We supply purge-gas panels on which operators set each flow by hand with a float meter and needle valve. The settings drift whenever the supply pressure moves, so we need a panel-mounted mass flow controller that holds the flow by itself.

1. Flow: any set value from 0.1 to 1.5 L/min of clean dry air, nitrogen, argon or carbon dioxide, with 0.05 to 0.25 MPa between inlet and outlet. A new value settles within 2 s.
2. The line's relief valve lifts at 0.4 MPa. Nothing may yield or leak outwards at that pressure.
3. If power fails, the gas stops by itself.
4. Panel: IEC 61554, 45 x 45 mm cut-out, 48 x 48 mm face, panels 2 to 6 mm thick. Cut-outs stand at 65 mm centres both ways. The unit goes in from the front and stays put when tubes or wiring are pushed on from behind with 50 N.
5. Depth: 110 mm behind the panel's front, tubes included. Mass: 400 g at most, as many hang on one hinged door.
6. Gas threads: Rc1/8, ISO 7-1. Supply it ready for 6 mm soft tube in and 4 mm out.
7. Front: set and measured flow shown together, legible at 1.5 m, and adjustable there. It is wiped with a damp cloth, so no openings round controls or readouts.
8. Electrical: 24 V DC ±5%, 5 W at most; RS-485, two contact inputs, two switched outputs. Wires up to 1 mm² come off together.
9. Surroundings: 5 to 45 °C, indoors.
10. Volume 5,000 a year; factory cost no more than 150 euros.
11. We machine metal, mould plastics, do sheet-metal work and assemble circuit boards. Suppliers offer castings, extrusions, forgings, springs, rubber, plating, and standard fittings and electronics.

---

**What the gas asks for**

The hardest flow case is carbon dioxide at 1.5 L/min with only 0.05 MPa to drive it. The hardest control case is the opposite: at 0.25 MPa the same flow needs only about 0.05 mm² of opening. The valve must therefore be wide enough for the first and move finely enough for the second. I rate the unit at 2 L/min to keep some range in hand.

**Sensor first, valve second**

A capillary sensor would need a bypass: 2 L/min through a 0.5 mm tube is 170 m/s. I put a bought thermal chip flush in the wall of a straight 3 mm channel instead. There 2 L/min is 4.7 m/s. The Reynolds number is about 700 in air and 1,300 in carbon dioxide at 1.5 L/min, so the flow stays laminar.

The valve goes after the chip. Ahead of it, the valve's 0.28 mm² orifice would throw a jet of over 100 m/s at the sensor. Four mesh screens and a cone calm the gas coming from the inlet fitting.

The passages between chip and seat hold about 1.5 cm³ at most, taken as if empty of metal. At 0.1 L/min that is about 0.9 s of flow at atmospheric pressure, but about 3 s at 0.25 MPa. A new set value need not wait for that, as these passages lie ahead of the valve and stay close to inlet pressure. Even a change of 1 kPa there stores only 1.5 x 1/100 = 0.015 cm³ of gas, or 0.01 s of flow. A jump in supply pressure does have to fill them, and sensor and control add their own lag, so settling within 2 s has to be tested.

**A valve that hangs instead of sliding**

A motor-driven needle stays where it is when power fails. A solenoid valve closed by springs meets that need directly. An ordinary solenoid plunger rubs in its tube, and at 0.25 MPa full flow comes within about 0.03 mm of lift, so sticking would show as steps in the flow. I hang the plunger on two slotted flat springs, 0.2 mm clear of its tube all round.

The orifice is 0.6 mm. At 0.05 MPa an ideal hole of that size passes about 4.8 L/min of nitrogen. I allow half for contraction and the gap under the seal, which leaves 2.4 L/min, or 1.9 for carbon dioxide. A 0.5 mm hole would leave 1.3 and fail.

Each spring has an estimated rate of 3.1 N/mm. Bent 0.07 mm by the seat, the pair closes with 2 x 3.1 x 0.07 = 0.43 N. Pressure on the 0.7 mm land adds 0.1 N at 0.25 MPa. Full lift is 0.2 mm.

The coil has 3,400 turns and is limited to 55 mA, giving 187 ampere-turns. Hot, at 340 ohms, that needs 18.7 V, which the lowest supply covers, and makes 1 W. The estimated pull is 1.1 N at the seat against 0.53 N, and 2.0 N at the stop against 1.75 N.

Core and plunger are magnetic stainless 430, because gas touches them. The dry can and plate are plain steel, zinc-plated. The core is welded to a 316L guide tube, so the coil stays outside the gas.

The seat is a screw with its own O-ring. It is set from the outlet port, under gas, to the intended opening current, which takes up the tolerances of seal and block.

**One block for every passage**

A brass block filling the case, 42 x 42 x 26 mm, would weigh 390 g, nearly the whole allowance. I keep it to one side of the case and leave the other side for the main board and terminals.

The cost aim decides how it is made. Milled from bar, the 40 x 26 x 37 mm envelope loses about a third of its brass before any hole is drilled. At 5,000 a year I have it hot forged, with both hexagonal ports on it. The hexagons pass through the case's rear wall, so a spanner holds the brass while a fitting is turned and the plastic sees no torque. Electroless nickel covers the block, bores included.

**Holding on to any panel**

The case is moulded PC-ABS, 44.8 mm square in the 45 mm cut-out. Its 48 mm flange stops on the panel. A ratchet frame alone would leave up to a full tooth, 1.5 mm, of play. I add two screws that bear on the panel and can advance 3 mm. The frame is acetal and clicks along grooves in the case. Those grooves are on all four sides, so its screws can lie on either pair. It is 59 mm across the screws, which leaves 6 mm between neighbours.

**Getting tubes and wires out within 110 mm**

Ports end 70 mm behind the panel's front. A straight fitting of about 20 mm, then a 6 mm tube turning on a 25 mm radius, would reach 118 mm. I use bought push-in elbows, 90 degrees at the inlet and 45 at the outlet.

Supply and signals need eight wires, and a common makes nine. At 5.08 mm pitch nine poles are 45.7 mm wide, more than the case. At 3.5 mm the plug is 41.4 mm with its screw flanges.

**A face without openings**

One clear polyester film covers the bezel, with five embossed domes over bought switches. Separate key caps would each leave a gap. Two four-digit displays, 11.8 and 9.5 mm high, show measured and set flow. At 1/200 of the reading distance, 1.5 m needs 7.5 mm.

**Order of assembly**

1. Press the ball that closes the cross bore into the block, then add screens, retainer, board standoffs and sensor.
2. Fit the seat, then the armature on its springs, then the guide with its core. Clamp them with the yoke plate.
3. Add coil, can and nut. Set the seat and test for leaks.
4. Plug the main board onto the sensor and screw it down.
5. Slide the works into the case and fit four rear screws.
6. Clip the display board into the bezel, stick on the film and snap the front in.
7. Calibrate, then add clamp frame, plug and elbows.

**Check against the brief**

- Flow: 1.9 L/min of carbon dioxide by calculation; to be tested, as is control down to 0.1 L/min.
- Settling in 2 s: to be tested; the control software is not yet written.
- 0.4 MPa: designed for a 0.5 MPa proof; to be tested.
- Power failure: the springs close the valve. Tightness is to be tested, as the seal is dented only about 0.03 mm.
- Panel: met for cut-out, face, 2 to 6 mm thickness (the frame can grip panels up to 8 mm thick) and 65 mm centres (59 mm used).
- 50 N from behind: an estimated 60 N per screw; to be tested.
- Depth: met. Fittings reach 95 mm, and the outlet tube about 100 mm on a 20 mm radius.
- Mass: met, about 300 g, and 325 g at the upper estimate with elbows.
- Tube sizes: met. Gas threads: cut as Rc1/8 with 5.5 mm of full thread; to be gauged.
- Front: met for digit height and for openings round keys and displays. The 0.1 mm joint round the bezel is not sealed; it has to be tried with a damp cloth, and given a seal if water gets in.
- Electrical: met for wiring, on one nine-pole plug whose 1.9 x 2 mm cages take a 1 mm² conductor, about 1.3 mm across. Power is rated at 3.3 W, but the circuits for RS-485, inputs and outputs aren't in the model yet; they must be added, and the power summed with them. RS-485, inputs and outputs are to be tested once the software is written.
- 5 to 45 °C: designed for 0 to 50 °C; to be tested.
- Cost: not costed; parts and labour must be added up against the 150 euros before release. The one-piece forging and the bought sensor cell serve it.

Weak spots still open:

- If the valve's transistor fails short, the valve opens, so this is no safety shut-off. The buyer must be asked whether the panels need a separate one.
- The screens straighten the flow but do not replace an upstream filter. Whether the supply has one is also a question for the buyer.
- Pull at full lift has little margin. It must be measured hot, and the 55 mA limit raised if it falls short.
- Keys need an estimated 8 N, a firm press. Operators should try them; a thinner film would ease them.
- The clamp screws should go only about half a turn past contact, because the pawls are plastic. The fitting instructions must say so, and the 50 N test must be done at that setting.

design.py (build123d, millimetres) builds the pieces and their assembly, and ends with product, the parts list, where each made piece names the folder of its shop programs. Its other words: bodies: what moves as one, the first standing still; joins: how the copies of a body hold; joints: a tree, each at 0 in the pose drawn; after: joints that move first; holds_by: the pair that keeps a setting, or hand, or load; stops: copies that meet at the end of a range; springs: their two ends; order: each copy with the way it comes from, and how far; show: about six seconds of the product at work; stands: false if it is held, hung or bolted down; mounted: what a wall, door or bench holds; comes_out: pulls right out; seat: steadied by a rider; limbs: a latch, tab or flap that bends as part of its piece; yearly: how many are made in a year; spec: the ratings, loads, sizes and flows of such a product; harnesses: wires and cables with their ends, holds and runs, cut to length. Part 1 of 2:

FILE: design.py
"""Panel-mount thermal mass flow controller, 1/16 DIN, 2 L/min.

Sizes are in the instrument's frame, seen from its face: x right, y up, z from the rear wall toward the operator."""
from math import cos, radians, sin, tan

from build123d import *

CUT, UP = Mode.SUBTRACT, (Align.CENTER, Align.CENTER, Align.MIN)
DRAFT, POINT = 0.5, 0.3  # degrees; a drill's point in diameters

# Case, for the IEC 61554 cut-out 45 x 45
BODY, DEPTH, FLANGE, FRONT = 44.8, 61, 48, 63
HALF, WALL, REAR_WALL = BODY / 2, 1, 2
RIB_FROM, RIB_PITCH, RIBS, RIB_DEEP, RIB_WIDE = 40, 1.5, 8, 0.7, 10  # for panels 2 to 9 thick
VENT_PITCH, VENT_WIDE = 3.25, 2
VENTS = [(k, z, 11.2) for k in range(2, 7) for z in (29.2, 42.4)] + [(k, 34.4, 9) for k in (0, 1)]  # row, middle, length
SNAP_Y, SNAP_Z, SNAP_WIDE = 10, 50.8, 6
LABEL_Z, LABEL_SIZE, FILM = 23.8, (38, 29.4), 0.1
PORT_X, INLET_Y, OUTLET_Y = -10, -12, 9.5
PORTS = [(PORT_X, INLET_Y), (PORT_X, OUTLET_Y)]
REAR_SCREWS = [(-17.5, -1.25), (-4, -1.25), (0.7, 16.6), (2.6, -13.5)]
JACK_X, JACK_Y = 3.5, 10

# Face
FACE, SHEET, LIP, PLATE, RIM = 45.6, 0.28, 1, 1.4, 42.6  # thicknesses and rim
BEZEL_Z = FRONT - 0.2
KEY_PITCH, KEY_D, EMBOSS = 10.5, 7, 0.2
KEY_GAP, KEY_TRAVEL, SWITCH_H, KEY_WELL = 0.1, 0.2, 5, (9.6, 0.2)  # the sheet flexes freely over a well
KEYS = [(KEY_PITCH * (k - 1.5), -17) for k in range(4)] + [(-1.5 * KEY_PITCH, -4.3)]
LAMPS = [(KEY_PITCH / 2 * (k - 3), -9.2) for k in range(7)]
UPPER = dict(at=(1.5, 12), size=(36.8, 14.6), pitch=9.2, high=11.8)
LOWER = dict(at=(4.9, -1.4), size=(30, 11.8), pitch=7.35, high=9.5)
CLIP_X, CLIP_WIDE, CLIP_IN, BARB, SNAP_PLAY = KEY_PITCH, 4, 20.2, 0.7, 0.05

# Boards
PCB, BOARD_WIDE = 1.2, 41.2
DISPLAY_Z = BEZEL_Z + EMBOSS - KEY_GAP - SWITCH_H  # the display board's front
MAIN_X, MAIN_FROM, MAIN_TO = 9, 2.4, 54
BOARD_SCREWS = [(-17, 13), (17, 13), (-1.5, 24.5)]  # y, z
LINK_X, LINK_Y, LINK_Z, LINK_PINS, LINK_PITCH = MAIN_X + PCB + 1, 0, 46.4, 5, 2  # board-to-board connector
LINK_YS = [LINK_Y + LINK_PITCH * (LINK_PINS // 2 - k) for k in range(LINK_PINS)]
JACK_PINS = [(y, 11.5) for y in (-2, 0, 2)]
STANDOFF, STANDOFF_STUD, SOCKET_HIGH = 8, 4, 3.8

# Terminals: pluggable block, pitch 3.5
PLUG_X, POLES, POLE_PITCH, PLUG_WIDE, PLUG_OUT = 13.5, 9, 3.5, 41.4, 12.7
POLE_YS = [POLE_PITCH * (POLES // 2 - k) for k in range(POLES)]
MOUTH, TAIL_Z, ENTRY_Z, EAR_Y, EAR_X = -0.7, 7.3, -4.5, 18.4, 0.8
SLOT_ANGLES = (40, 120, 5, 30, 25, 130, 145, 0, 90)

# Bracket; its own z runs from the frame's rear face
BRACKET_Z, FRAME_IN, FRAME_X, FRAME_LONG, BRACKET_X = 50.5, 45.1, 24.5, 9.8, 29.5
POST_Y, ARM_X, ARM_TIP_Y, ARM_ROOT_Z, ARM_TIP_Z = 18.5, 26.5, 5.5, 5.1, 7.8
PAWL_WIDE, PAWL_GAP, PAWL_TIP, PAWL_ROOT = 9.4, 12.4, -3, 2.6
PAWL_TOOTH, PAWL_BITE, PAWL_LIP, PAWL_LIFT = -1.5, 0.65, 0.6, 5  # a blade goes under the lip behind the tooth
JACK_SCREW_X, JACK_SCREW_Z, JACK_SCREW_LONG, JACK_SCREW_PITCH = 26.5, 46.9, 14, 0.9

# Flow block, a forging parted through the ports' axes
BLOCK_BOTTOM, BLOCK_TOP, LUG_TOP, BLOCK_WIDE, BLOCK_FACE = -20.3, MAIN_X - STANDOFF, 5.7, 40, 28
LUG_Z, LUG_GAP, FORGE_DRAFT, FORGE_ROUND = 9.5, (-10.5, 13.5), 3, 1.5
GLAND_DEEP, CORD = 1.15, 1.5
CHANNEL_D, CROSS_D, CROSS_Z, BALL_D, BALL_SEAT, BALL_DEEP = 3, 2.8, 23.3, 3, 2.97, 3.5
SENSOR_Z, SENSOR_D, SENSOR_DEEP, SENSOR_GLAND, SENSOR_NOSE, WINDOW_DEEP = 19, 9, 6, 8.4, 4.5, 10
SENSOR_EARS = [(-5, 5), (5, -5)]
SENSOR_SCREWS = [(INLET_Y + y, SENSOR_Z + z) for y, z in SENSOR_EARS]
SENSOR_PINS, SENSOR_PLATE = 5.08, 1.2  # TO-5 pin circle
M25, M3 = (2.5, 2.05, 5.6, 6.5), (3, 2.5, 4.9, 5.8)  # thread, tap drill, tapped depth, drilled depth

# Ports, in one piece with the block: Rc1/8 (ISO 7-1); depths run from the mouth
PORT_Z, HEX, HEX_ROUND, HEX_CHAMFER, RC_MOUTH = -9, 14, 15.4, 30, 10
RC_D, RC_PITCH, RC_TAPER = 9.728, 0.907, 1 / 16
RC_LONG, RC_DEEP, RC_DRILL, RC_DRILLED = 5.5, 8, 8.1, 12.8  # full thread, its relief, and the hole that is bored to the cone
RC_END = RC_D - (RC_LONG + RC_PITCH) * RC_TAPER  # port and stud are cut on the taper, and drawn parallel at its small end
SCREEN_BORE, SCREEN_D, SCREEN_OPEN, SCREEN, SPACER, SCREENS = 7.2, 7.1, 5, 0.25, 0.8, 4
SCREEN_FLOOR, FUNNEL_DEEP, INLET_DEEP = 20.5, 20.8, 34
RETAINER_D, RETAINER_PITCH, RETAINER_LONG, RETAINER_TAPPED, RETAINER_SLOT = 8, 0.75, 4, 17.8, (1, 1.2)
STACK_Z = PORT_Z + SCREEN_FLOOR - SCREENS * (SCREEN + SPACER)

# Valve; its own z runs from the underside of the yoke plate
VALVE_Y, VALVE_EARS, NIP = 7, [(-7.5, -10.3), (7.5, 10.3)], 0.1  # the guide stands proud, so that the plate clamps the springs
VALVE_SCREWS = [(PORT_X + x, VALVE_Y + y) for x, y in VALVE_EARS]
GLAND_D, GLAND_FLOOR, CAGE_BORE, CHAMBER_D, CHAMBER_DEEP, LEAD_IN = 13.5, 2.1, 12, 10.5, 9.5, (0.3, 30)  # wide, degrees
GUIDE_BORE, GUIDE_D, GUIDE_FLANGE, GUIDE_LIP, GUIDE_FROM, GUIDE_TO = 7.2, 8, GLAND_D - 0.1, 0.8, -2.9, 10

# The armature hangs clear of the tube on two flat springs of 3 N/mm each
LEAF, LEAF_D, LEAF_RADII, LEAF_SLOT, LEAF_SWEEP, LEAF_ROOM = 0.1, CAGE_BORE - 0.02, (3.1, 4.7), 0.6, 89, 0.5
CAGE_D, CAGE_IN, CAGE_LONG, CAGE_WAIST, CAGE_HOLE = CAGE_BORE - 0.04, 8.5, 4, (10.4, 1.6), 1.5
PRELOAD, LIFT = 0.07, 0.2  # the seat bends the springs so far, the coil so much further
CAGE_Z = GUIDE_FROM - LEAF - CAGE_LONG
LEAF_ZS, LEDGE_DEEP = (CAGE_Z - LEAF, GUIDE_FROM - LEAF), LEAF - CAGE_Z - NIP
HUB_D, HUB_BORE, STEM_BORE, STEM_D, STEM_LONG, HEAD_LONG = 5, 3.1, 3, 3.02, 8, 1.8
PLUNGER_D, PLUNGER_LONG, PLUNGER_REAMED, PLUNGER_DRILLED = GUIDE_BORE - 0.4, 8.5, 4.3, (2.9, 5)
POPPET_Z, PLUNGER_Z = LEAF_ZS[0] + PRELOAD, GUIDE_FROM + PRELOAD
SEAL_D, SEAL, SEAL_POCKET, SEAL_DENT = 3.2, 1, 0.8, 0.03
SEAL_Z = POPPET_Z - HEAD_LONG + SEAL_POCKET - SEAL
WASHER, WASHER_D, WASHER_BORE = 0.3, 7, 3.2
CORE_Z, CORE_D, CORE_TO, CORE_PITCH, CORE_THREAD = PLUNGER_Z + PLUNGER_LONG + LIFT + WASHER, GUIDE_BORE - 0.04, 25.5, 1, 5.8

# The seat screws in the block, and is set through the outlet port; its depths run from its tip
ORIFICE, ORIFICE_LONG, SEAT_LAND, SEAT_CONE, SEAT_PASSAGE = 0.6, 1.8, 0.7, 1, 1.6
SEAT_BORE, SEAT_REAMED, SEAT_DRILL, SEAT_FLOOR, SEAT_TAPPED, SEAT_DRILLED, OUTLET_DEEP = 5.8, 12.6, 5.7, 13.2, 19.5, 20.5, 24.5
SEAT_D, SEAT_COLLAR, SEAT_SHOULDER, SEAT_NECK, SEAT_LONG = SEAT_BORE - 0.04, 5.6, 3.9, 3.3, 9.2
SEAT_THREAD, SEAT_PITCH, GROOVE_D, GROOVE_Z, GROOVE_WIDE, DRIVE_SLOT = 4, 0.5, 4.2, 1.8, 1.3, (0.6, 1)
SEAT_Z = SEAL_Z + SEAL_DENT

# Magnet
YOKE, CAN_D, CAN_BORE, CAN_DEEP, CAN_LONG, CAN_SLOT = 2, 20.6, 19, 18, 19.2, (6, 3)
BOBBIN_D, BOBBIN_HUB, BOBBIN_LONG, FOOT, CHEEK, COIL_D = 18.7, 10.1, 17.2, 1.6, 0.8, 18.2
TAB_REACH, TAG_D, TAG_PITCH, TAG_IN, TAG_OUT = 13.5, 0.6, 3, 3, 4  # terminal pins in a tab of the bobbin's foot

# Push-in elbows, R1/8; their own z runs outward from the port's mouth
ENGAGED, GREY_BEND, GREY_REACH, BLACK_BEND, BLACK_REACH = 4.5, 18.5, 16, 12.2, 12.2

POSE = Plane((0, 0, BRACKET_X), x_dir=(0, 0, 1), z_dir=(0, 1, 0)).location


def turned(profile, plane=Plane.XY, mode=Mode.ADD):
    """Revolves a half section of (diameter, z) about the plane's normal."""
    with BuildSketch(Plane(plane.origin, x_dir=plane.x_dir, z_dir=-plane.y_dir)) as section:
        Polygon(*[(d / 2, z) for d, z in profile], align=None)
    revolve(section.sketch, Axis(plane.origin, plane.z_dir), mode=mode)


def bore(at, into, *steps, point=False):
    """Cuts a stepped hole of (diameter, depth), flat at its floor or ending in a drill's point."""
    profile, top = [(0, 0)], 0
    for d, deep in steps:
        profile += [(d, top), (d, deep)]
        top = deep
    turned(profile + [(0, top + point * POINT * d)], Plane(at, z_dir=into), CUT)


def tapped(at, into, size):
    d, drill, deep, drilled = size
    bore(at, into, (d, deep), (drill, drilled), point=True)


def countersink(at, into, d, wide, angle):
    deep = wide / tan(radians(angle))
    turned([(0, 0), (d + 2 * wide, 0), (d, deep), (0, deep)], Plane(at, z_dir=into), CUT)


def slab(xs, ys, zs, mode=Mode.ADD):
    with Locations((min(xs), min(ys), min(zs))):
        Box(*[abs(b - a) for a, b in (xs, ys, zs)], align=Align.MIN, mode=mode)


def span(width, middle=0):
    return middle - width / 2, middle + width / 2


def make_ring(outside, inside, long):
    with BuildPart() as p:
        Cylinder(outside / 2, long, align=UP)
        Hole(inside / 2)
    return p.part


# ---------------------------------------------------------------- housing
def make_case_room():
    """The inside of the case, with a pad behind each ratchet and two rails for the main board"""
    with BuildPart() as p:
        with BuildSketch(Plane.XY.offset(FRONT)):
            RectangleRounded(BODY - 2 * WALL, BODY - 2 * WALL, 0.9)
        extrude(amount=REAR_WALL - FRONT, taper=DRAFT)
        with BuildSketch(Plane.XY.offset(REAR_WALL)):
            with PolarLocations(HALF - 0.9, 4):
                Rectangle(2, RIB_WIDE + 2)
            with GridLocations(1, BODY - 2, 1, 2), Locations((MAIN_X - 0.95, 0)):
                Rectangle(1.8, 4)
        extrude(amount=RIB_FROM + RIBS * RIB_PITCH - 1, taper=DRAFT, mode=CUT)
        with BuildSketch(Plane.XY.offset(FRONT)):
            RectangleRounded(FACE + 0.2, FACE + 0.2, 0.7)
        extrude(amount=BEZEL_Z - LIP - FRONT)
    return p.part


def make_case():
    with BuildPart() as ratchet:
        with BuildSketch(Plane.XZ):
            with Locations([(HALF, RIB_FROM + k * RIB_PITCH) for k in range(RIBS)]):
                Polygon((0, 0), (0, RIB_PITCH - 0.2), (-RIB_DEEP, 0.3), (-RIB_DEEP, 0), align=None)
        extrude(amount=RIB_WIDE / 2, both=True)
    with BuildPart() as p:
        Box(BODY, BODY, DEPTH, align=UP)
        fillet(p.edges().filter_by_position(Axis.Z, 0, DEPTH - 1), 0.8)
        with BuildSketch(Plane.XY.offset(DEPTH)):
            RectangleRounded(FLANGE, FLANGE, 1.5)
        extrude(amount=FRONT - DEPTH)
        add(make_case_room(), mode=CUT)
        with PolarLocations(0, 4):
            add(ratchet.part, mode=CUT)
        for side in (1, -1):
            with BuildSketch(Plane.XZ.offset(side * HALF)):
                for row, z, long in VENTS:
                    with Locations((-row * VENT_PITCH, z)):
                        SlotOverall(long, VENT_WIDE, rotation=90)
            extrude(amount=-side * 2.2, mode=CUT)
            with BuildSketch(Plane.YZ.offset(side * HALF)), Locations((side * SNAP_Y, SNAP_Z - 1)):
                RectangleRounded(SNAP_WIDE + 1, 2, 0.7)
            extrude(amount=-side * 2, mode=CUT)
        slab((HALF - FILM, HALF), span(LABEL_SIZE[0] + 2), span(LABEL_SIZE[1] + 2.6, LABEL_Z), CUT)
        with BuildSketch():
            with Locations(PORTS):
                RegularPolygon(HEX / 2 + 0.2, 6, major_radius=False, rotation=30)
            with Locations((MAIN_X + PCB + 3.65, 0)):
                Rectangle(7.8, PLUG_WIDE + 0.6)
            with Locations((JACK_X, JACK_Y)):
                Circle(3)
        extrude(amount=REAR_WALL, mode=CUT)
        with Locations([Pos(x, y) * Rot(180, 0, 0) for x, y in REAR_SCREWS]):
            CounterSinkHole(1.7, 3, REAR_WALL, 90)
    return p.part


def hook_gaps():
    """Room for the bezel's clips, in its rim and in the display board."""
    with BuildSketch() as s, GridLocations(2 * CLIP_X, 2 * CLIP_IN + 1.7, 2, 2):
        RectangleRounded(CLIP_WIDE + 2.4, 2, 0.5)
    return s.sketch


def make_face_recesses():
    """The bezel's key wells, and the windows through which the mould reaches its clips' barbs."""
    with BuildPart() as p:
        with BuildSketch(Plane.XY.offset(DISPLAY_Z - PCB - BEZEL_Z)), GridLocations(2 * CLIP_X, 2 * CLIP_IN - 1.2, 2, 2):
            Rectangle(CLIP_WIDE + 0.2, 1.2)
        extrude(amount=BEZEL_Z + PCB - DISPLAY_Z, taper=-DRAFT)
        with BuildSketch(), Locations(KEYS):
            Circle(KEY_WELL[0] / 2)
        extrude(amount=-KEY_WELL[1])
    return p.part


def make_bezel():
    """Front plate."""
    board, catch, back = DISPLAY_Z - BEZEL_Z, SNAP_Z - SNAP_PLAY - BEZEL_Z, Plane.XY.offset(-PLATE)
    with BuildPart() as hooks:
        with BuildSketch(back), Locations((-CLIP_X, RIM / 2), (CLIP_X, RIM / 2)):
            Rectangle(CLIP_WIDE, RIM / 2 - CLIP_IN + BARB, align=(Align.CENTER, Align.MAX))
        extrude(amount=board - PCB - 1.6 + PLATE, taper=DRAFT)
        chamfer(hooks.edges().group_by(Axis.Z)[0].group_by(Axis.Y)[0], 0.9)
        with BuildSketch(back), Locations((RIM / 2, SNAP_Y)):
            Rectangle(RIM / 2 - CLIP_IN, SNAP_WIDE, align=(Align.MAX, Align.CENTER))
        extrude(amount=catch - 1.6 + PLATE, taper=DRAFT)
        with BuildSketch(Plane.XZ.offset(-SNAP_Y)), Locations((RIM / 2, catch)):
            Polygon((-0.2, 0), (-0.2, -1.6), (0, -1.6), (0.9, -0.3), (0.9, 0), align=None)
        extrude(amount=SNAP_WIDE / 2 - 0.2, both=True)
    with BuildPart() as p:
        with BuildSketch():
            RectangleRounded(FACE, FACE, 0.6)
        extrude(amount=-LIP)
        with BuildSketch():
            RectangleRounded(RIM, RIM, 1)
        extrude(amount=-PLATE)
        with BuildSketch(back):
            RectangleRounded(RIM, RIM, 1)
            Rectangle(2 * CLIP_IN, 2 * CLIP_IN, mode=CUT)
            add(hook_gaps(), mode=CUT)
        extrude(amount=board + SNAP_PLAY + PLATE, taper=DRAFT)
        with PolarLocations(0, 2):
            add(hooks.part)
        add(make_face_recesses(), mode=CUT)
        with BuildSketch(back), Locations(LAMPS):
            Circle(1.7)
        extrude(amount=-1.6)
        with BuildSketch():
            for display in (UPPER, LOWER):
                with Locations(display["at"]):
                    Rectangle(*[s + 0.3 for s in display["size"]])
            with Locations(KEYS):
                Circle(1.7)
            with Locations(LAMPS):
                Circle(0.8)
        extrude(amount=board, mode=CUT)
    return p.part


def make_dome():
    with BuildPart() as p:
        with BuildSketch(Plane.XZ):
            with BuildLine():
                Polyline((0, EMBOSS), (0, 0), (KEY_D / 2, 0))
                TangentArc((0, EMBOSS), (KEY_D / 2, 0), tangent=(1, 0))
            make_face()
        revolve()
    return p.part


def make_face_sheet():
    dome = make_dome()
    with BuildPart() as p:
        with BuildSketch():
            RectangleRounded(FACE, FACE, 0.6)
        extrude(amount=SHEET)
        for z, mode in ((SHEET, Mode.ADD), (0, CUT)):
            with Locations([(x, y, z) for x, y in KEYS]):
                add(dome, mode=mode)
    return p.part


def make_label(size=LABEL_SIZE):
    with BuildPart() as p:
        Box(*size, FILM, align=UP)
    return p.part


def make_bracket():
    edge, inside = FLANGE / 2, FRAME_IN / 2
    with BuildPart() as side:
        with BuildSketch(), Locations((inside + 0.5, POST_Y)):
            Rectangle(BRACKET_X - inside - 0.5, edge - POST_Y, align=Align.MIN)
        extrude(amount=ARM_ROOT_Z, taper=DRAFT)
        with BuildSketch(Plane.YZ.offset(ARM_X)) as arm:  # spring arm, with its pad for the panel
            Polygon((edge - 0.15, ARM_ROOT_Z), (edge - 0.15, 6.8), (ARM_TIP_Y + 4, 9.6), (ARM_TIP_Y + 4, 11.5),
                    (ARM_TIP_Y, 11.5), (ARM_TIP_Y, ARM_TIP_Z), (POST_Y + 0.1, ARM_ROOT_Z), align=None)
            fillet(arm.vertices().group_by(Axis.Y)[-1] + arm.vertices().group_by(Axis.Y)[1], 1.6)
        extrude(amount=BRACKET_X - ARM_X - 0.15)
        with BuildSketch(), Locations((ARM_X, (POST_Y + edge) / 2)):
            Rectangle(2.9, 1.9)
        extrude(amount=3.8, taper=1, mode=CUT)
        mirror(about=Plane.XZ)
        with BuildSketch() as boss:
            with Locations((BRACKET_X - 3, 0)):
                Rectangle(6, 6.6)
            fillet(boss.vertices().group_by(Axis.X)[-1], 1.2)
        extrude(amount=FRAME_LONG, taper=DRAFT)
        turned([(0, 0), (2.1, 0), (1.9, FRAME_LONG), (0, FRAME_LONG)], Plane((JACK_SCREW_X, 0, 0)), CUT)
    with BuildPart() as pawl:  # solid with the boss; the frame's wall twists to let it lift
        tooth, lip = HALF - PAWL_BITE, HALF + PAWL_LIP
        with BuildSketch(Plane.XZ):  # its tooth
            Polygon((lip, PAWL_TIP), (lip + 0.9, PAWL_TIP), (FRAME_X - 0.05, PAWL_TOOTH), (FRAME_X, 0), (inside, 0),
                    (tooth, PAWL_TOOTH + 0.35), (tooth, PAWL_TOOTH + 0.15), (tooth + 0.15, PAWL_TOOTH), (inside, PAWL_TOOTH), align=None)
        extrude(amount=PAWL_WIDE / 2, both=True)
        bore((JACK_SCREW_X, 0, 0), (0, 0, -1), (5.2, -PAWL_TIP))  # room for the screw's head
    with BuildPart() as p:
        with BuildSketch():
            Rectangle(2 * FRAME_X, FLANGE)
        extrude(amount=FRAME_LONG, taper=DRAFT)
        with BuildSketch():
            Rectangle(FRAME_IN, FRAME_IN)
        extrude(amount=FRAME_LONG, taper=-DRAFT, mode=CUT)
        with PolarLocations(0, 2):
            add([side.part, pawl.part])
            for s in (1, -1):
                slab((0, FRAME_X), (s * PAWL_WIDE / 2, s * PAWL_GAP / 2), (0, PAWL_ROOT), CUT)
    return p.part


# ---------------------------------------------------------------- gas path
def make_port_boss():
    long, end = REAR_WALL - PORT_Z, HEX - 0.2
    with BuildPart() as p:
        turned([(0, 0), (end, 0), (HEX_ROUND, (HEX_ROUND - end) / 2 * tan(radians(HEX_CHAMFER))), (HEX_ROUND, long), (0, long)])
        with BuildSketch():
            RegularPolygon(HEX / 2, 6, major_radius=False, rotation=30)
        extrude(amount=long, mode=Mode.INTERSECT)
    return p.part


def make_flow_block():
    forward, back, down = (0, 0, 1), (0, 0, -1), (-1, 0, 0)
    side = [(x, BLOCK_WIDE / 2 - abs(x - PORT_X) * tan(radians(FORGE_DRAFT))) for x in (BLOCK_BOTTOM, PORT_X, LUG_TOP)]
    with BuildPart() as p:
        with BuildSketch(Plane.XY.offset(REAR_WALL)) as section:
            Polygon(*[(x, -y) for x, y in side], *side[::-1], align=None)
            fillet(section.vertices().group_by(Axis.X)[0] + section.vertices().group_by(Axis.X)[-1], FORGE_ROUND)
        extrude(amount=BLOCK_FACE - REAR_WALL)
        slab((BLOCK_TOP, LUG_TOP), span(BLOCK_WIDE), (LUG_Z, BLOCK_FACE), CUT)
        slab((BLOCK_TOP, LUG_TOP), LUG_GAP, (REAR_WALL, LUG_Z), CUT)
        for x, y in PORTS:
            add(Pos(x, y, PORT_Z) * make_port_boss())
            bore((x, y, PORT_Z), forward, (RC_END, RC_LONG), (RC_D, RC_DEEP), (RC_DRILL, RC_DRILLED), point=True)
            countersink((x, y, PORT_Z), forward, RC_DRILL, (RC_MOUTH - RC_DRILL) / 2, 45)
        inlet = (PORT_X, INLET_Y, PORT_Z)
        bore(inlet, forward, (RETAINER_D, RETAINER_TAPPED), (SCREEN_BORE, SCREEN_FLOOR), (SCREEN_OPEN, FUNNEL_DEEP), point=True)
        bore(inlet, forward, (CHANNEL_D, INLET_DEEP), point=True)
        bore((BLOCK_TOP, INLET_Y, SENSOR_Z), down, (SENSOR_D + 0.1, SENSOR_DEEP),
             (SENSOR_GLAND, SENSOR_DEEP + GLAND_DEEP), (SENSOR_NOSE + 0.1, WINDOW_DEEP))
        bore((PORT_X, -BLOCK_WIDE / 2, CROSS_Z), (0, 1, 0), (BALL_SEAT, BALL_DEEP), (CROSS_D, BLOCK_WIDE / 2 + VALVE_Y))
        valve = (PORT_X, VALVE_Y, BLOCK_FACE)
        bore(valve, back, (GLAND_D, GLAND_FLOOR), (CAGE_BORE, LEDGE_DEEP), (CHAMBER_D, CHAMBER_DEEP), (SEAT_BORE, SEAT_REAMED),
             (SEAT_DRILL, SEAT_FLOOR), (SEAT_THREAD, SEAT_TAPPED), (SEAT_THREAD - SEAT_PITCH, SEAT_DRILLED), point=True)
        bore(valve, back, (CHANNEL_D, OUTLET_DEEP))
        countersink(valve, back, GLAND_D, *LEAD_IN)
        countersink((PORT_X, VALVE_Y, BLOCK_FACE - CHAMBER_DEEP), back, SEAT_BORE, *LEAD_IN)
        for x, y in REAR_SCREWS:
            tapped((x, y, REAR_WALL), forward, M3)
        for x, y in VALVE_SCREWS:
            tapped((x, y, BLOCK_FACE), back, M25)
        for y, z in SENSOR_SCREWS + BOARD_SCREWS:
            tapped((BLOCK_TOP, y, z), down, M25)
    return p.part


def make_retainer():
    """A hollow screw, M8x0.75, that clamps the screens and comes out through the inlet; z = 0 is its nose."""
    end, (wide, deep) = RETAINER_D - 1, RETAINER_SLOT
    with BuildPart() as p:
        turned([(SCREEN_OPEN, 0), (end, 0), (RETAINER_D, -0.5), (RETAINER_D, -RETAINER_LONG), (SCREEN_OPEN, -RETAINER_LONG)])
        slab(span(RETAINER_D), span(wide), (-RETAINER_LONG, deep - RETAINER_LONG), CUT)
    return p.part


def make_screen_spacer():
    return make_ring(SCREEN_D, SCREEN_OPEN, SPACER)


def make_screen():
    with BuildPart() as p:
        with BuildSketch():
            Circle(SCREEN_D / 2)
            with Locations([at for at in GridLocations(1.2, 1.2, 4, 4) if at.position.length < 2]):
                Rectangle(1, 1, mode=CUT)  # the weave
        extrude(amount=SCREEN)
    return p.part


def sensor_key(play=0):
    """The flatted boss that lines the chip up with the flow."""
    with BuildSketch() as s:
        Circle(3.5 + play)
        split(bisect_by=Plane.XZ.offset(2.9 + play), keep=Keep.BOTTOM)
    return s.sketch


def make_sensor():
    wall = PORT_X + CHANNEL_D / 2 - BLOCK_TOP
    with BuildPart() as p:
        turned([(0, wall), (SENSOR_NOSE, wall), (SENSOR_NOSE, -SENSOR_DEEP), (SENSOR_D, -SENSOR_DEEP), (SENSOR_D, 0), (0, 0)])
        slab(span(1.7), span(1.7), (wall - 0.45, wall))  # the chip
        extrude(sensor_key(), SENSOR_PLATE)
        with PolarLocations(SENSOR_PINS / 2, 6):
            Cylinder(0.25, STANDOFF - 0.8, align=UP)
    return p.part


def make_sensor_socket():
    """Hangs under the main board, which so pulls off the sensor's pins."""
    with BuildPart() as p:
        turned([(0, 0), (8.4, 0), (8.4, -SOCKET_HIGH), (0, -SOCKET_HIGH)])
        with PolarLocations(SENSOR_PINS / 2, 6):
            Cylinder(0.25, PCB + 1, align=UP)
        with Locations(Plane.YX.offset(SOCKET_HIGH)), PolarLocations(SENSOR_PINS / 2, 6, 90):
            CounterSinkHole(0.25, 0.6, SOCKET_HIGH - 0.4, 90)
    return p.part


def lozenge(middle, end, ears):
    """Outline of a two-screw flange: a round middle and two round ends, joined by tangents."""
    ear = Vector(ears[1])
    slope = (middle - end) / ear.length
    normal = Vector(slope, (1 - slope**2) ** 0.5)
    with BuildSketch() as s:
        with BuildLine():
            a, b = normal * middle, normal * end + (ear.length, 0)
            RadiusArc((0, middle), a, middle)
            Line(a, b)
            RadiusArc(b, (ear.length + end, 0), end)
            mirror(about=Plane.XZ)
            mirror(about=Plane.YZ)
        make_face()
    return s.sketch.rotate(Axis.Z, ear.get_signed_angle(Vector(1, 0)))


def make_sensor_plate():
    with BuildPart() as p:
        with BuildSketch():
            add(lozenge(5.3, 3, SENSOR_EARS))
            add(sensor_key(0.08), mode=CUT)
            with Locations(SENSOR_EARS):
                Circle(1.35, mode=CUT)
        extrude(amount=SENSOR_PLATE)
    return p.part


# ---------------------------------------------------------------- valve
def make_guide():
    with BuildPart() as p:
        turned([(GUIDE_BORE, GUIDE_FROM), (CAGE_D, GUIDE_FROM), (CAGE_D, -GUIDE_LIP),
                (GUIDE_FLANGE, -GUIDE_LIP), (GUIDE_FLANGE, 0), (GUIDE_D, 0), (GUIDE_D, GUIDE_TO), (GUIDE_BORE, GUIDE_TO)])
        bore((0, 0, GUIDE_FROM), (0, 0, 1), (CHAMBER_D, LEAF_ROOM))
    return p.part


def make_core():
    """Its shoulder seats on the tube's end; M8x1 for the coil nut."""
    with BuildPart() as p:
        turned([(0, CORE_Z), (CORE_D, CORE_Z), (CORE_D, GUIDE_TO), (GUIDE_D, GUIDE_TO),
                (GUIDE_D, CORE_TO - 0.7), (GUIDE_D - 1.4, CORE_TO), (0, CORE_TO)])
    return p.part


def make_plunger():
    with BuildPart() as p:
        turned([(0, 0), (HUB_D, 0), (HUB_D, LEAF_ROOM), (PLUNGER_D, LEAF_ROOM), (PLUNGER_D, PLUNGER_LONG), (0, PLUNGER_LONG)])
        bore((0, 0, 0), (0, 0, 1), (STEM_BORE, PLUNGER_REAMED), PLUNGER_DRILLED, point=True)
    return p.part


def make_poppet():
    """Carries the seal; its stem is pressed into the plunger through both springs and their hub. z = 0 is its shoulder."""
    with BuildPart() as p:
        turned([(0, -HEAD_LONG), (HUB_D, -HEAD_LONG), (HUB_D, 0), (STEM_D, 0), (STEM_D, STEM_LONG - 0.4), (STEM_D - 0.3, STEM_LONG), (0, STEM_LONG)])
        bore((0, 0, -HEAD_LONG), (0, 0, 1), (SEAL_D + 0.1, SEAL_POCKET))
    return p.part


def make_seal():
    with BuildPart() as p:
        Cylinder(SEAL_D / 2, SEAL, align=UP)
    return p.part


def make_flat_spring():
    """Three stepped slots leave three arms between hub and rim. It is drawn flat, as it is before the seat bends it."""
    inner, outer = LEAF_RADII
    with BuildSketch() as slot:
        with BuildLine() as path:
            CenterArc((0, 0), inner, -LEAF_SWEEP, LEAF_SWEEP)
            Line((inner, 0), (outer, 0))
            CenterArc((0, 0), outer, 0, LEAF_SWEEP)
            fillet(path.vertices().filter_by_position(Axis.Y, -0.1, 0.1), LEAF_SLOT / 2 + 0.15)
        SlotArc(path.wire(), LEAF_SLOT)
    with BuildPart() as p:
        with BuildSketch():
            Circle(LEAF_D / 2)
            Circle(STEM_D / 2 + 0.01, mode=CUT)
            with PolarLocations(0, 3):
                add(slot.sketch, mode=CUT)
        extrude(amount=LEAF)
    return p.part


def make_hub_spacer():
    return make_ring(HUB_D, HUB_BORE, CAGE_LONG)


def make_rim_spacer():
    """Spaces the springs' rims; the gas runs round its waist and in through two holes."""
    waist, wide = CAGE_WAIST
    low, high = span(wide, CAGE_LONG / 2)
    with BuildPart() as p:
        turned([(CAGE_IN, 0), (CAGE_D, 0), (CAGE_D, low), (waist, low), (waist, high), (CAGE_D, high), (CAGE_D, CAGE_LONG), (CAGE_IN, CAGE_LONG)])
        for z, way in ((0, 1), (CAGE_LONG, -1)):
            bore((0, 0, z), (0, 0, way), (CHAMBER_D, LEAF_ROOM))
        bore((0, -CAGE_D / 2, CAGE_LONG / 2), (0, 1, 0), (CAGE_HOLE, CAGE_D))
    return p.part


def make_seat():
    """M4x0.5 behind its O-ring, which so passes no thread of the block; z = 0 is its land."""
    groove, neck, (wide, deep) = -GROOVE_Z - GROOVE_WIDE, -SEAT_SHOULDER - GROOVE_WIDE, DRIVE_SLOT
    with BuildPart() as p:
        turned([(ORIFICE, 0), (SEAT_LAND, 0), (SEAT_LAND + 2 * SEAT_CONE, -SEAT_CONE), (SEAT_D - 0.4, -SEAT_CONE),
                (SEAT_D, -SEAT_CONE - 0.4), (SEAT_D, -GROOVE_Z), (GROOVE_D, -GROOVE_Z), (GROOVE_D, groove), (SEAT_COLLAR, groove),
                (SEAT_COLLAR, -SEAT_SHOULDER), (SEAT_NECK, -SEAT_SHOULDER), (SEAT_NECK, neck), (SEAT_THREAD, neck),
                (SEAT_THREAD, 0.35 - SEAT_LONG), (SEAT_NECK, -SEAT_LONG), (ORIFICE, -SEAT_LONG)])
        bore((0, 0, -SEAT_LONG), (0, 0, 1), (SEAT_PASSAGE, SEAT_LONG - ORIFICE_LONG), point=True)
        slab(span(SEAT_THREAD), span(wide), (-SEAT_LONG, deep - SEAT_LONG), CUT)
    return p.part


def make_yoke_plate():
    with BuildPart() as p:
        with BuildSketch():
            add(lozenge(CAN_D / 2, 2.9, VALVE_EARS))
            Circle(GUIDE_D / 2 + 0.1, mode=CUT)
            with Locations(VALVE_EARS):
                Circle(1.35, mode=CUT)
        extrude(amount=YOKE)
    return p.part


def make_yoke_can():
    with BuildPart() as p:
        Cylinder(CAN_D / 2, CAN_LONG, align=UP)
        bore((0, 0, 0), (0, 0, 1), (CAN_BORE, CAN_DEEP), (GUIDE_D + 0.1, CAN_LONG))
        slab(span(CAN_SLOT[0]), (-CAN_D, 0), (0, CAN_SLOT[1]), CUT)  # for the bobbin's tab
    return p.part


def make_bobbin():
    with BuildPart() as p:
        turned([(GUIDE_D + 0.45, 0), (BOBBIN_D, 0), (BOBBIN_D, FOOT), (BOBBIN_HUB, FOOT), (BOBBIN_HUB, BOBBIN_LONG - CHEEK),
                (BOBBIN_D, BOBBIN_LONG - CHEEK), (BOBBIN_D, BOBBIN_LONG), (GUIDE_D + 0.15, BOBBIN_LONG)])
        slab(span(CAN_SLOT[0] - 0.2), (-TAB_REACH, -BOBBIN_HUB / 2), (0, FOOT))
        slab(span(1), (-TAB_REACH, -BOBBIN_HUB / 2 - 0.1), (FOOT / 2, FOOT), CUT)  # both ends of the wire lie in this groove
        for x in span(TAG_PITCH):
            bore((x, -TAB_REACH, FOOT / 2), (0, 1, 0), (TAG_D - 0.04, TAG_IN))
    return p.part


def make_coil():
    return make_ring(COIL_D, BOBBIN_HUB, BOBBIN_LONG - FOOT - CHEEK)


def make_coil_pin():
    with BuildPart() as p:
        turned([(0, -TAG_IN), (TAG_D, -TAG_IN), (TAG_D, TAG_OUT), (0, TAG_OUT)], Plane.XZ)
    return p.part


# ---------------------------------------------------------------- boards and their parts
def make_main_board():
    """Its own x and y are the instrument's y and z, as for all that stands on it."""
    with BuildPart() as p:
        slab(span(BOARD_WIDE), (MAIN_FROM, MAIN_TO), (0, PCB))
        with Locations(BOARD_SCREWS):
            Hole(1.35)
        with Locations([(y, TAIL_Z) for y in POLE_YS]):
            Hole(0.6)
        with Locations((INLET_Y, SENSOR_Z)), PolarLocations(SENSOR_PINS / 2, 6):
            Hole(0.35)
        with Locations((LINK_Y, LINK_Z)), GridLocations(LINK_PITCH, 1, LINK_PINS, 1):
            Hole(0.4)
        with Locations((JACK_Y, 0)), Locations(JACK_PINS):
            Hole(0.5)
    return p.part


def make_display_board():
    with BuildPart() as p:
        with BuildSketch():
            RectangleRounded(BOARD_WIDE + 0.6, BOARD_WIDE + 0.6, 1)
            add(hook_gaps(), mode=CUT)
            with Locations((CLIP_IN + 0.85, SNAP_Y), (-CLIP_IN - 0.85, -SNAP_Y)):
                RectangleRounded(2.2, SNAP_WIDE + 1.4, 0.5, mode=CUT)
        extrude(amount=PCB)
    return p.part


def digits(display):
    """Four slanted seven-segment figures with their points."""
    high, lean = display["high"], tan(radians(8))
    bar = high / 11
    w, h = 0.23 * high, (high - bar) / 2
    strokes = [((-w, y), (w, y)) for y in (-h, 0, h)] + [((x, 0), (x, y)) for x in (-w, w) for y in (-h, h)]
    with BuildSketch() as s, GridLocations(display["pitch"], 1, 4, 1):
        for stroke in strokes:
            a, b = [Vector(x + lean * y, y) for x, y in stroke]
            with Locations((a + b) / 2):
                Rectangle((b - a).length - 1.3 * bar, bar, rotation=(b - a).get_signed_angle(Vector(1, 0)))
        with Locations((w + 0.8 * bar, -h)):
            Circle(0.55 * bar)
    return s.sketch


def make_segments(display):
    """The lit resin core of an LED display, on its substrate."""
    with BuildPart() as p:
        Box(*display["size"], 1, align=UP)
        extrude(digits(display), BEZEL_Z - DISPLAY_Z - 0.1)
    return p.part


def make_reflector(display):
    with BuildPart() as p:
        with BuildSketch(Plane.XY.offset(1)):
            Rectangle(*display["size"])
            add(digits(display), mode=CUT)
        extrude(amount=BEZEL_Z - DISPLAY_Z - 1.1)
    return p.part


def make_switch():
    with BuildPart() as p:
        Box(4.5, 4.5, 2.8, align=UP)
        with GridLocations(1, 3, 1, 2):
            Box(7, 0.7, 0.3, align=UP)
        bore((0, 0, 2.8), (0, 0, -1), (2.6, 1.5 + KEY_TRAVEL))
    return p.part


def make_switch_stem():
    with BuildPart() as p, Locations((0, 0, 1.3)):
        Cylinder(1.25, SWITCH_H - 1.3, align=UP)
    return p.part


def make_link_contact():
    with BuildPart() as p:
        slab(span(0.5), span(0.5), (-PCB - 1, 1.25))
        slab(span(0.5), (0, 2), span(0.5, 1))
        slab(span(1), (2, 7), span(1, 1))
        slab(span(0.5), (3, 7), span(0.5, 1), CUT)
    return p.part


def make_link_socket():
    with BuildPart() as p:
        slab(span(LINK_PINS * LINK_PITCH), (1.3, 7.6), (0, 2))
        with GridLocations(LINK_PITCH, 1, LINK_PINS, 1):
            slab(span(0.6), (1.3, 7.6), span(0.6, 1), CUT)
            slab(span(1), (2, 7), span(1, 1), CUT)
    return p.part


def make_link_pin():
    with BuildPart() as p:
        slab(span(0.5), span(0.5), (-6.5, 0))
        slab(span(0.8), span(0.5), (-1.8, -0.8))
    return p.part


def make_link_header():
    pin = make_link_pin()
    with BuildPart() as p:
        slab(span(2), span(LINK_PINS * LINK_PITCH), (-2.5, 0))
        with GridLocations(1, LINK_PITCH, 1, LINK_PINS):
            add(pin, mode=CUT)
    return p.part


def make_jack():
    axis = JACK_X - MAIN_X
    with BuildPart() as p:
        slab(span(6), (MAIN_FROM, 13), span(4.4, axis))
        slab(span(6), (9.5, 13), (axis, 0))
        turned([(0, 0.2), (4.2, 0.2), (4.2, 3), (0, 3)], Plane((0, 0, axis), z_dir=(0, 1, 0)))
        bore((0, 0, axis), (0, 1, 0), (2.6, 12))  # takes a 2.5 mm three-pole plug
        with Locations(JACK_PINS):
            Cylinder(0.4, PCB + 1, align=UP)
    return p.part


def make_header():
    """z = 0 at the row of clamp screws, as for the plug."""
    foot = MAIN_X + PCB - PLUG_X
    with BuildPart() as p:
        slab(span(PLUG_WIDE), (MOUTH, TAIL_Z + 1.2), (foot, foot + 7.25))
        slab(span(POLES * POLE_PITCH + 0.2), (MOUTH, 6), (-2.3, 3), CUT)
        with GridLocations(POLE_PITCH, 1, POLES, 1):
            slab(span(0.8), span(0.8, TAIL_Z), (foot - 3, foot))
            slab(span(0.8), (1, 6), span(0.8))
        for x in (-EAR_Y, EAR_Y):
            bore((x, MOUTH, EAR_X), (0, 1, 0), (2, 5))
    return p.part


def make_plug():
    wide = POLES * POLE_PITCH + 0.7
    with BuildPart() as p:
        with BuildSketch(Plane.XZ.offset(-MOUTH)), Locations((0, EAR_X)):
            RectangleRounded(PLUG_WIDE, 5.6, 1)
        extrude(amount=7.3)
        with BuildSketch(Plane.YZ):
            Polygon((MOUTH, -5.2), (MOUTH, 3.7), (-2, 3.7), (-2, 4.1), (-7, 4.1), (-7, 3.1), (0.4 - PLUG_OUT, 3.1),
                    (0.4 - PLUG_OUT, 2.3), (-PLUG_OUT, 2.3), (-PLUG_OUT, -5.2), align=None)
        extrude(amount=wide / 2, both=True)
        slab(span(POLES * POLE_PITCH), (MOUTH, 5.8), (-2.2, 2.9))
        with BuildSketch(Plane.XZ.offset(PLUG_OUT)), Locations([(y, 1.2) for y in POLE_YS]):
            Circle(1.7)
        extrude(amount=-0.4)
        with BuildSketch(Plane.XY.offset(4.1)), Locations([(y, ENTRY_Z) for y in POLE_YS]):
            Rectangle(3.1, 4.2)
        extrude(amount=-2, taper=14, mode=CUT)
        with GridLocations(POLE_PITCH, 1, POLES, 1):
            slab(span(2.6), span(4, ENTRY_Z), (-2.5, 2.1), CUT)
            slab(span(1.6), (-1.8, MOUTH), (3.1, 3.7), CUT)
            slab(span(0.8), (0.8, 5.8), span(0.8), CUT)
        for y in POLE_YS:
            bore((y, -PLUG_OUT, 0), (0, 1, 0), (2.9, 2), (2, PLUG_OUT + ENTRY_Z))
        for x in (-EAR_Y, EAR_Y):
            bore((x, MOUTH - 7.3, EAR_X), (0, 1, 0), (3.8, 5.3), (2.2, 7.3))
            bore((x, -6, EAR_X + 2.8), (0, 0, -1), (0.9, 0.2))
    return p.part


def make_cage():
    with BuildPart() as p:
        slab(span(2.6), span(4), (-2.5, 1.6))
        slab(span(1.9), (-0.6, 1.4), (-2.5, 1.6), CUT)
        bore((0, -2, 0), (0, 1, 0), (2, 1.4))
    return p.part


# ---------------------------------------------------------------- standard parts
def make_slotted_screw(head, long):
    with BuildPart() as p:
        turned([(0, -long), (2, -long), (2, 0), (head, 0), (head, 1.8), (0, 1.8)])
        slab(span(head), span(0.5), (1.1, 1.8), CUT)
    return p.part


def cross_recess(top, wide):
    for plane in (Plane.XZ, Plane.YZ):
        with BuildSketch(plane) as wing:
            Polygon((-wide / 2, top), (-0.4, top - 1.5), (0.4, top - 1.5), (wide / 2, top), align=None)
        extrude(wing.sketch, 0.35, both=True, mode=CUT)


def make_pan_screw(long):
    with BuildPart() as p:
        turned([(0, -long), (1.9, -long), (2.5, 0.3 - long), (2.5, 0), (5, 0), (5, 2.1), (0, 2.1)])
        fillet(p.edges().filter_by(GeomType.CIRCLE).sort_by(Axis.Z)[-1], 1.1)
        cross_recess(2.1, 3)
    return p.part


def make_rear_screw():
    with BuildPart() as p:
        turned([(0, -6), (2.4, -6), (3, -5.7), (3, -1.5), (5.6, -0.2), (5.6, 0), (0, 0)])
        cross_recess(0, 3.2)
    return p.part


def make_cap_screw():
    with BuildPart() as p:
        turned([(0, -6), (1.9, -6), (2.5, -5.7), (2.5, 0), (4.5, 0), (4.5, 2.5), (0, 2.5)])
        with BuildSketch(Plane.XY.offset(2.5)):
            RegularPolygon(1, 6, major_radius=False)
        extrude(amount=-1.4, mode=CUT)
    return p.part


def make_nut():
    with BuildPart() as p:
        with BuildSketch():
            RegularPolygon(6.5, 6, major_radius=False)
        extrude(amount=4)
        Hole(GUIDE_D / 2)
    return p.part


def make_standoff():
    with BuildPart() as p:
        with BuildSketch():
            RegularPolygon(2, 6, major_radius=False)
        extrude(amount=STANDOFF)
        turned([(0, 0), (2.5, 0), (2.5, -STANDOFF_STUD), (0, -STANDOFF_STUD)])
        bore((0, 0, STANDOFF), (0, 0, -1), (2.5, 6))
    return p.part


def make_o_ring(inside, cord):
    with BuildPart() as p:
        Torus((inside + cord) / 2, cord / 2)
    return p.part


def make_ball():
    with BuildPart() as p:
        Sphere(BALL_D / 2)
    return p.part


def make_stud(thread, collar, top):
    """An elbow's R1/8 stud, hexagon 10."""
    with BuildPart() as p:
        turned([(4, -ENGAGED), (RC_END, -ENGAGED), (RC_END, -0.3), (RC_D, 0), (RC_D, thread), (9.9, thread), (9.9, collar),
                (11.4, collar + 0.5), (11.4, top - 0.5), (9.9, top), (4, top)])
        with BuildSketch():
            RegularPolygon(5, 6, major_radius=False)
        extrude(amount=top, both=True, mode=Mode.INTERSECT)
    return p.part


def make_tape(long):
    """Thread seal tape, which takes the ridges of the turns under it."""
    count = 2 * round(long / RC_PITCH)
    with BuildPart() as p:
        turned([(RC_D, long), (RC_D, 0), *[(RC_D + 0.2 + 0.3 * (k % 2), long * k / count) for k in range(count + 1)]])
    return p.part


GREY_ARM = Plane((0, 0, GREY_BEND), z_dir=(1, 0, 0))
BLACK_ARM = Plane((0, 0, BLACK_BEND), z_dir=(sin(radians(45)), 0, cos(radians(45))))
GREY_STUD, BLACK_STUD = (2.1, 4, 8.5), (3.7, 5, 10.2)


def make_grey_elbow():
    with BuildPart() as p:
        turned([(0, -4.9), (8.4, -4.9), (10.4, -3.8), (10.4, -0.5), (12.4, 1.5), (12.4, GREY_REACH - 0.4),
                (11.6, GREY_REACH), (0, GREY_REACH)], GREY_ARM)
        with Locations((0, 0, GREY_STUD[2])):
            Cylinder(4.8, GREY_BEND - GREY_STUD[2], align=UP)
        bore((0, 0, 0), (0, 0, 1), (4, GREY_BEND))
        bore(GREY_ARM.offset(GREY_REACH).origin, -GREY_ARM.z_dir, (8, 2), (8.8, 3), (6.1, 13), (4.6, GREY_REACH + 2.3))
    return p.part


def make_black_elbow():
    with BuildPart() as p:
        with Locations(BLACK_ARM.origin):
            Sphere(4.6)
        turned([(0, 0), (8.4, 0), (8.4, 4), (8.9, 4.5), (8.9, BLACK_REACH), (0, BLACK_REACH)], BLACK_ARM)
        Cylinder(4.8, BLACK_BEND, align=UP)  # swivel collar
        split(bisect_by=Plane.XY.offset(BLACK_STUD[2]))
        bore((0, 0, 0), (0, 0, 1), (4, BLACK_BEND + 1.2))
        bore(BLACK_ARM.offset(BLACK_REACH).origin, -BLACK_ARM.z_dir, (6, 2), (6.8, 3), (4.1, 9), (3, BLACK_REACH))
    return p.part


def make_release_ring(outside, tube):
    with BuildPart() as p:
        turned([(tube + 0.1, -3), (tube + 2.8, -3), (tube + 2.8, -2), (tube + 2, -2), (tube + 2, 1.1),
                (outside, 1.1), (outside, 2.4), (tube + 0.1, 2.4)])
        fillet(p.edges().filter_by(GeomType.CIRCLE).group_by(Axis.Z)[-1], 0.4)
    return p.part


def at(x=0, y=0, z=0):
    """A place in the instrument, facing the operator."""
    return POSE * Pos(x, y, z)


def beside(x=0, y=0, z=0):
    """A place in the instrument, facing its right side."""
    return at(x, y, z) * Plane.YZ.location


def valve(z=0, y=0, x=0):
    return at(PORT_X + x, VALVE_Y + y, BLOCK_FACE + NIP + z)

if __name__ == "__main__":
    screen, spacer, leaf, tag = make_screen(), make_screen_spacer(), make_flat_spring(), make_coil_pin()
    switch, stem, cage, post = make_switch(), make_switch_stem(), make_cage(), make_standoff()
    cap_screw, rear_screw, board_screw, jack_screw = make_cap_screw(), make_rear_screw(), make_pan_screw(6), make_pan_screw(JACK_SCREW_LONG)
    pole_screw, ear_screw = make_slotted_screw(2.6, PLUG_OUT + ENTRY_Z - 2.6), make_slotted_screw(3.4, 6)
    contact, pin = make_link_contact(), make_link_pin()
    flip, stack = Rot(180, 0, 0), [STACK_Z + k * (SCREEN + SPACER) for k in range(SCREENS)]
    grey, black = [at(x, y, PORT_Z) * flip for x, y in PORTS]
    grey_swivel, black_swivel = grey * Rot(0, 0, 3), black * Rot(0, 0, 45)
    assembly = Compound(children=[
        at() * make_case(),  # Case-1
        at(z=BEZEL_Z) * make_bezel(),  # Bezel-1
        at(z=BEZEL_Z) * make_face_sheet(),  # Face sheet-1
        beside(HALF - FILM, 0, LABEL_Z) * make_label(),  # Label-1
        at(z=BRACKET_Z) * make_bracket(),  # Bracket-1
        *[at(x, 0, JACK_SCREW_Z) * flip * jack_screw for x in (JACK_SCREW_X, -JACK_SCREW_X)],  # Bracket screw
        at() * make_flow_block(),  # Flow block-1
        *[at(x, y) * flip * rear_screw for x, y in REAR_SCREWS],  # Rear screw
        at(PORT_X, 2 - BLOCK_WIDE / 2, CROSS_Z) * make_ball(),  # Sealing ball-1
        *[at(PORT_X, INLET_Y, z + SPACER) * screen for z in stack],  # Screen
        *[at(PORT_X, INLET_Y, z) * spacer for z in stack],  # Screen spacer
        at(PORT_X, INLET_Y, STACK_Z) * make_retainer(),  # Screen retainer-1
        beside(BLOCK_TOP, INLET_Y, SENSOR_Z) * make_sensor(),  # Flow sensor-1
        beside(BLOCK_TOP - SENSOR_DEEP - GLAND_DEEP / 2, INLET_Y, SENSOR_Z) * make_o_ring(SENSOR_NOSE, CORD),  # Sensor O-ring-1
        beside(BLOCK_TOP, INLET_Y, SENSOR_Z) * make_sensor_plate(),  # Sensor plate-1
        *[beside(BLOCK_TOP + SENSOR_PLATE, y, z) * cap_screw for y, z in SENSOR_SCREWS],  # Cap screw
        *[at(x, y, BLOCK_FACE + NIP + YOKE) * cap_screw for x, y in VALVE_SCREWS],  # Cap screw
        valve() * make_guide(),  # Guide tube-1
        valve() * make_core(),  # Core-1
        valve(PLUNGER_Z) * make_plunger(),  # Plunger-1
        valve(POPPET_Z) * make_poppet(),  # Poppet-1
        valve(SEAL_Z) * make_seal(),  # Valve seal-1
        *[valve(z) * leaf for z in LEAF_ZS],  # Flat spring
        valve(CAGE_Z + PRELOAD) * make_hub_spacer(),  # Hub spacer-1
        valve(CAGE_Z) * make_rim_spacer(),  # Rim spacer-1
        valve(CORE_Z - WASHER) * make_ring(WASHER_D, WASHER_BORE, WASHER),  # Gap washer-1
        valve(-(GUIDE_LIP + NIP + GLAND_FLOOR) / 2) * make_o_ring(12, 1),  # Guide O-ring-1
        valve(SEAT_Z) * make_seat(),  # Valve seat-1
        valve(SEAT_Z - GROOVE_Z - GROOVE_WIDE / 2) * make_o_ring(4, 1),  # Seat O-ring-1
        valve() * make_yoke_plate(),  # Yoke plate-1
        valve(YOKE) * make_bobbin(),  # Bobbin-1
        *[valve(YOKE + FOOT / 2, -TAB_REACH, x) * tag for x in span(TAG_PITCH)],  # Coil pin
        valve(YOKE + FOOT) * make_coil(),  # Coil-1
        valve(YOKE + (BOBBIN_LONG + CAN_DEEP) / 2) * make_o_ring(GUIDE_D, 1),  # Coil O-ring-1
        valve(YOKE) * make_yoke_can(),  # Yoke can-1
        valve(YOKE + CAN_LONG) * make_nut(),  # Coil nut-1
        beside(MAIN_X) * make_main_board(),  # Main board-1
        *[beside(BLOCK_TOP, y, z) * post for y, z in BOARD_SCREWS],  # Board spacer
        *[beside(MAIN_X + PCB, y, z) * board_screw for y, z in BOARD_SCREWS],  # Board screw
        beside(MAIN_X, INLET_Y, SENSOR_Z) * make_sensor_socket(),  # Sensor socket-1
        beside(PLUG_X) * make_header(),  # Terminal header-1
        beside(MAIN_X, JACK_Y) * make_jack(),  # Set-up jack-1
        beside(MAIN_X + PCB, LINK_Y, LINK_Z) * make_link_socket(),  # Link socket-1
        *[beside(MAIN_X + PCB, y, LINK_Z) * contact for y in LINK_YS],  # Link contact
        at(LINK_X, LINK_Y, DISPLAY_Z - PCB) * make_link_header(),  # Link header-1
        *[at(LINK_X, y, DISPLAY_Z - PCB) * pin for y in LINK_YS],  # Link pin
        at(z=DISPLAY_Z - PCB) * make_display_board(),  # Display board-1
        at(*UPPER["at"], DISPLAY_Z) * make_segments(UPPER),  # Upper LED display-1
        at(*UPPER["at"], DISPLAY_Z) * make_reflector(UPPER),  # Upper reflector-1
        at(*LOWER["at"], DISPLAY_Z) * make_segments(LOWER),  # Lower LED display-1
        at(*LOWER["at"], DISPLAY_Z) * make_reflector(LOWER),  # Lower reflector-1
        *[at(x, y, DISPLAY_Z) * switch for x, y in KEYS],  # Key switch
        *[at(x, y, DISPLAY_Z) * stem for x, y in KEYS],  # Key stem
        beside(PLUG_X) * make_plug(),  # Terminal plug-1
        *[beside(PLUG_X, y, ENTRY_Z) * cage for y in POLE_YS],  # Terminal cage
        *[at(PLUG_X, y, 2 - PLUG_OUT) * Rot(0, 0, 90 + a) * flip * pole_screw for y, a in zip(POLE_YS, SLOT_ANGLES)],  # Terminal screw
        *[at(PLUG_X + EAR_X, y, MOUTH - 2) * flip * ear_screw for y in (-EAR_Y, EAR_Y)],  # Flange screw
        at(PLUG_X - 3.8, 0, -PLUG_OUT - FILM) * make_label((2.6, 30.6)),  # Marker strip-1
        grey * Rot(0, 0, 15) * make_stud(*GREY_STUD),  # Inlet stud-1
        grey * make_tape(GREY_STUD[0]),  # Inlet thread tape-1
        grey_swivel * make_grey_elbow(),  # Inlet elbow-1
        grey_swivel * GREY_ARM.offset(GREY_REACH).location * make_release_ring(11.4, 6),  # Inlet release ring-1
        black * Rot(0, 0, -5) * make_stud(*BLACK_STUD),  # Outlet stud-1
        black * make_tape(BLACK_STUD[0]),  # Outlet thread tape-1
        black_swivel * make_black_elbow(),  # Outlet elbow-1
        black_swivel * BLACK_ARM.offset(BLACK_REACH).location * make_ring(8.8, 6, 0.6),  # Outlet collar-1
        black_swivel * BLACK_ARM.offset(BLACK_REACH).location * make_release_ring(8.6, 4),  # Outlet release ring-1
    ])


def copies(name, count, first=1):
    return [f"{name}-{k}" for k in range(first, first + count)]


def put(what, way, travel=30):
    return {"put": [what] if isinstance(what, str) else what, "from": way, "travel": travel}


def wind(what):
    return {"put": [what], "in_place": "wound"}


def group(name, first, *steps):
    return {"group": name, "steps": [{"put": [first] if isinstance(first, str) else first}, *steps]}


def made(folder, material, finish, **more):
    return {"folder": folder, "material": material, "finish": finish, **more}


def bought(name, material, finish, **more):
    return {"bought": name, "material": material, "finish": finish, **more}


def thread(male, d, pitch, start, end, place=(0, 0)):
    return {"male": male, "d": d, "pitch": pitch, "from": [*place, start], "to": [*place, end]}


FORE, AFT, ABOVE, BELOW, LEFT = [0, 1, 0], [0, -1, 0], [0, 0, 1], [0, 0, -1], [-1, 0, 0]
PALE, GREEN, STAINLESS = "#c6c8ba plastic", "#3aab5a plastic", "stainless steel"
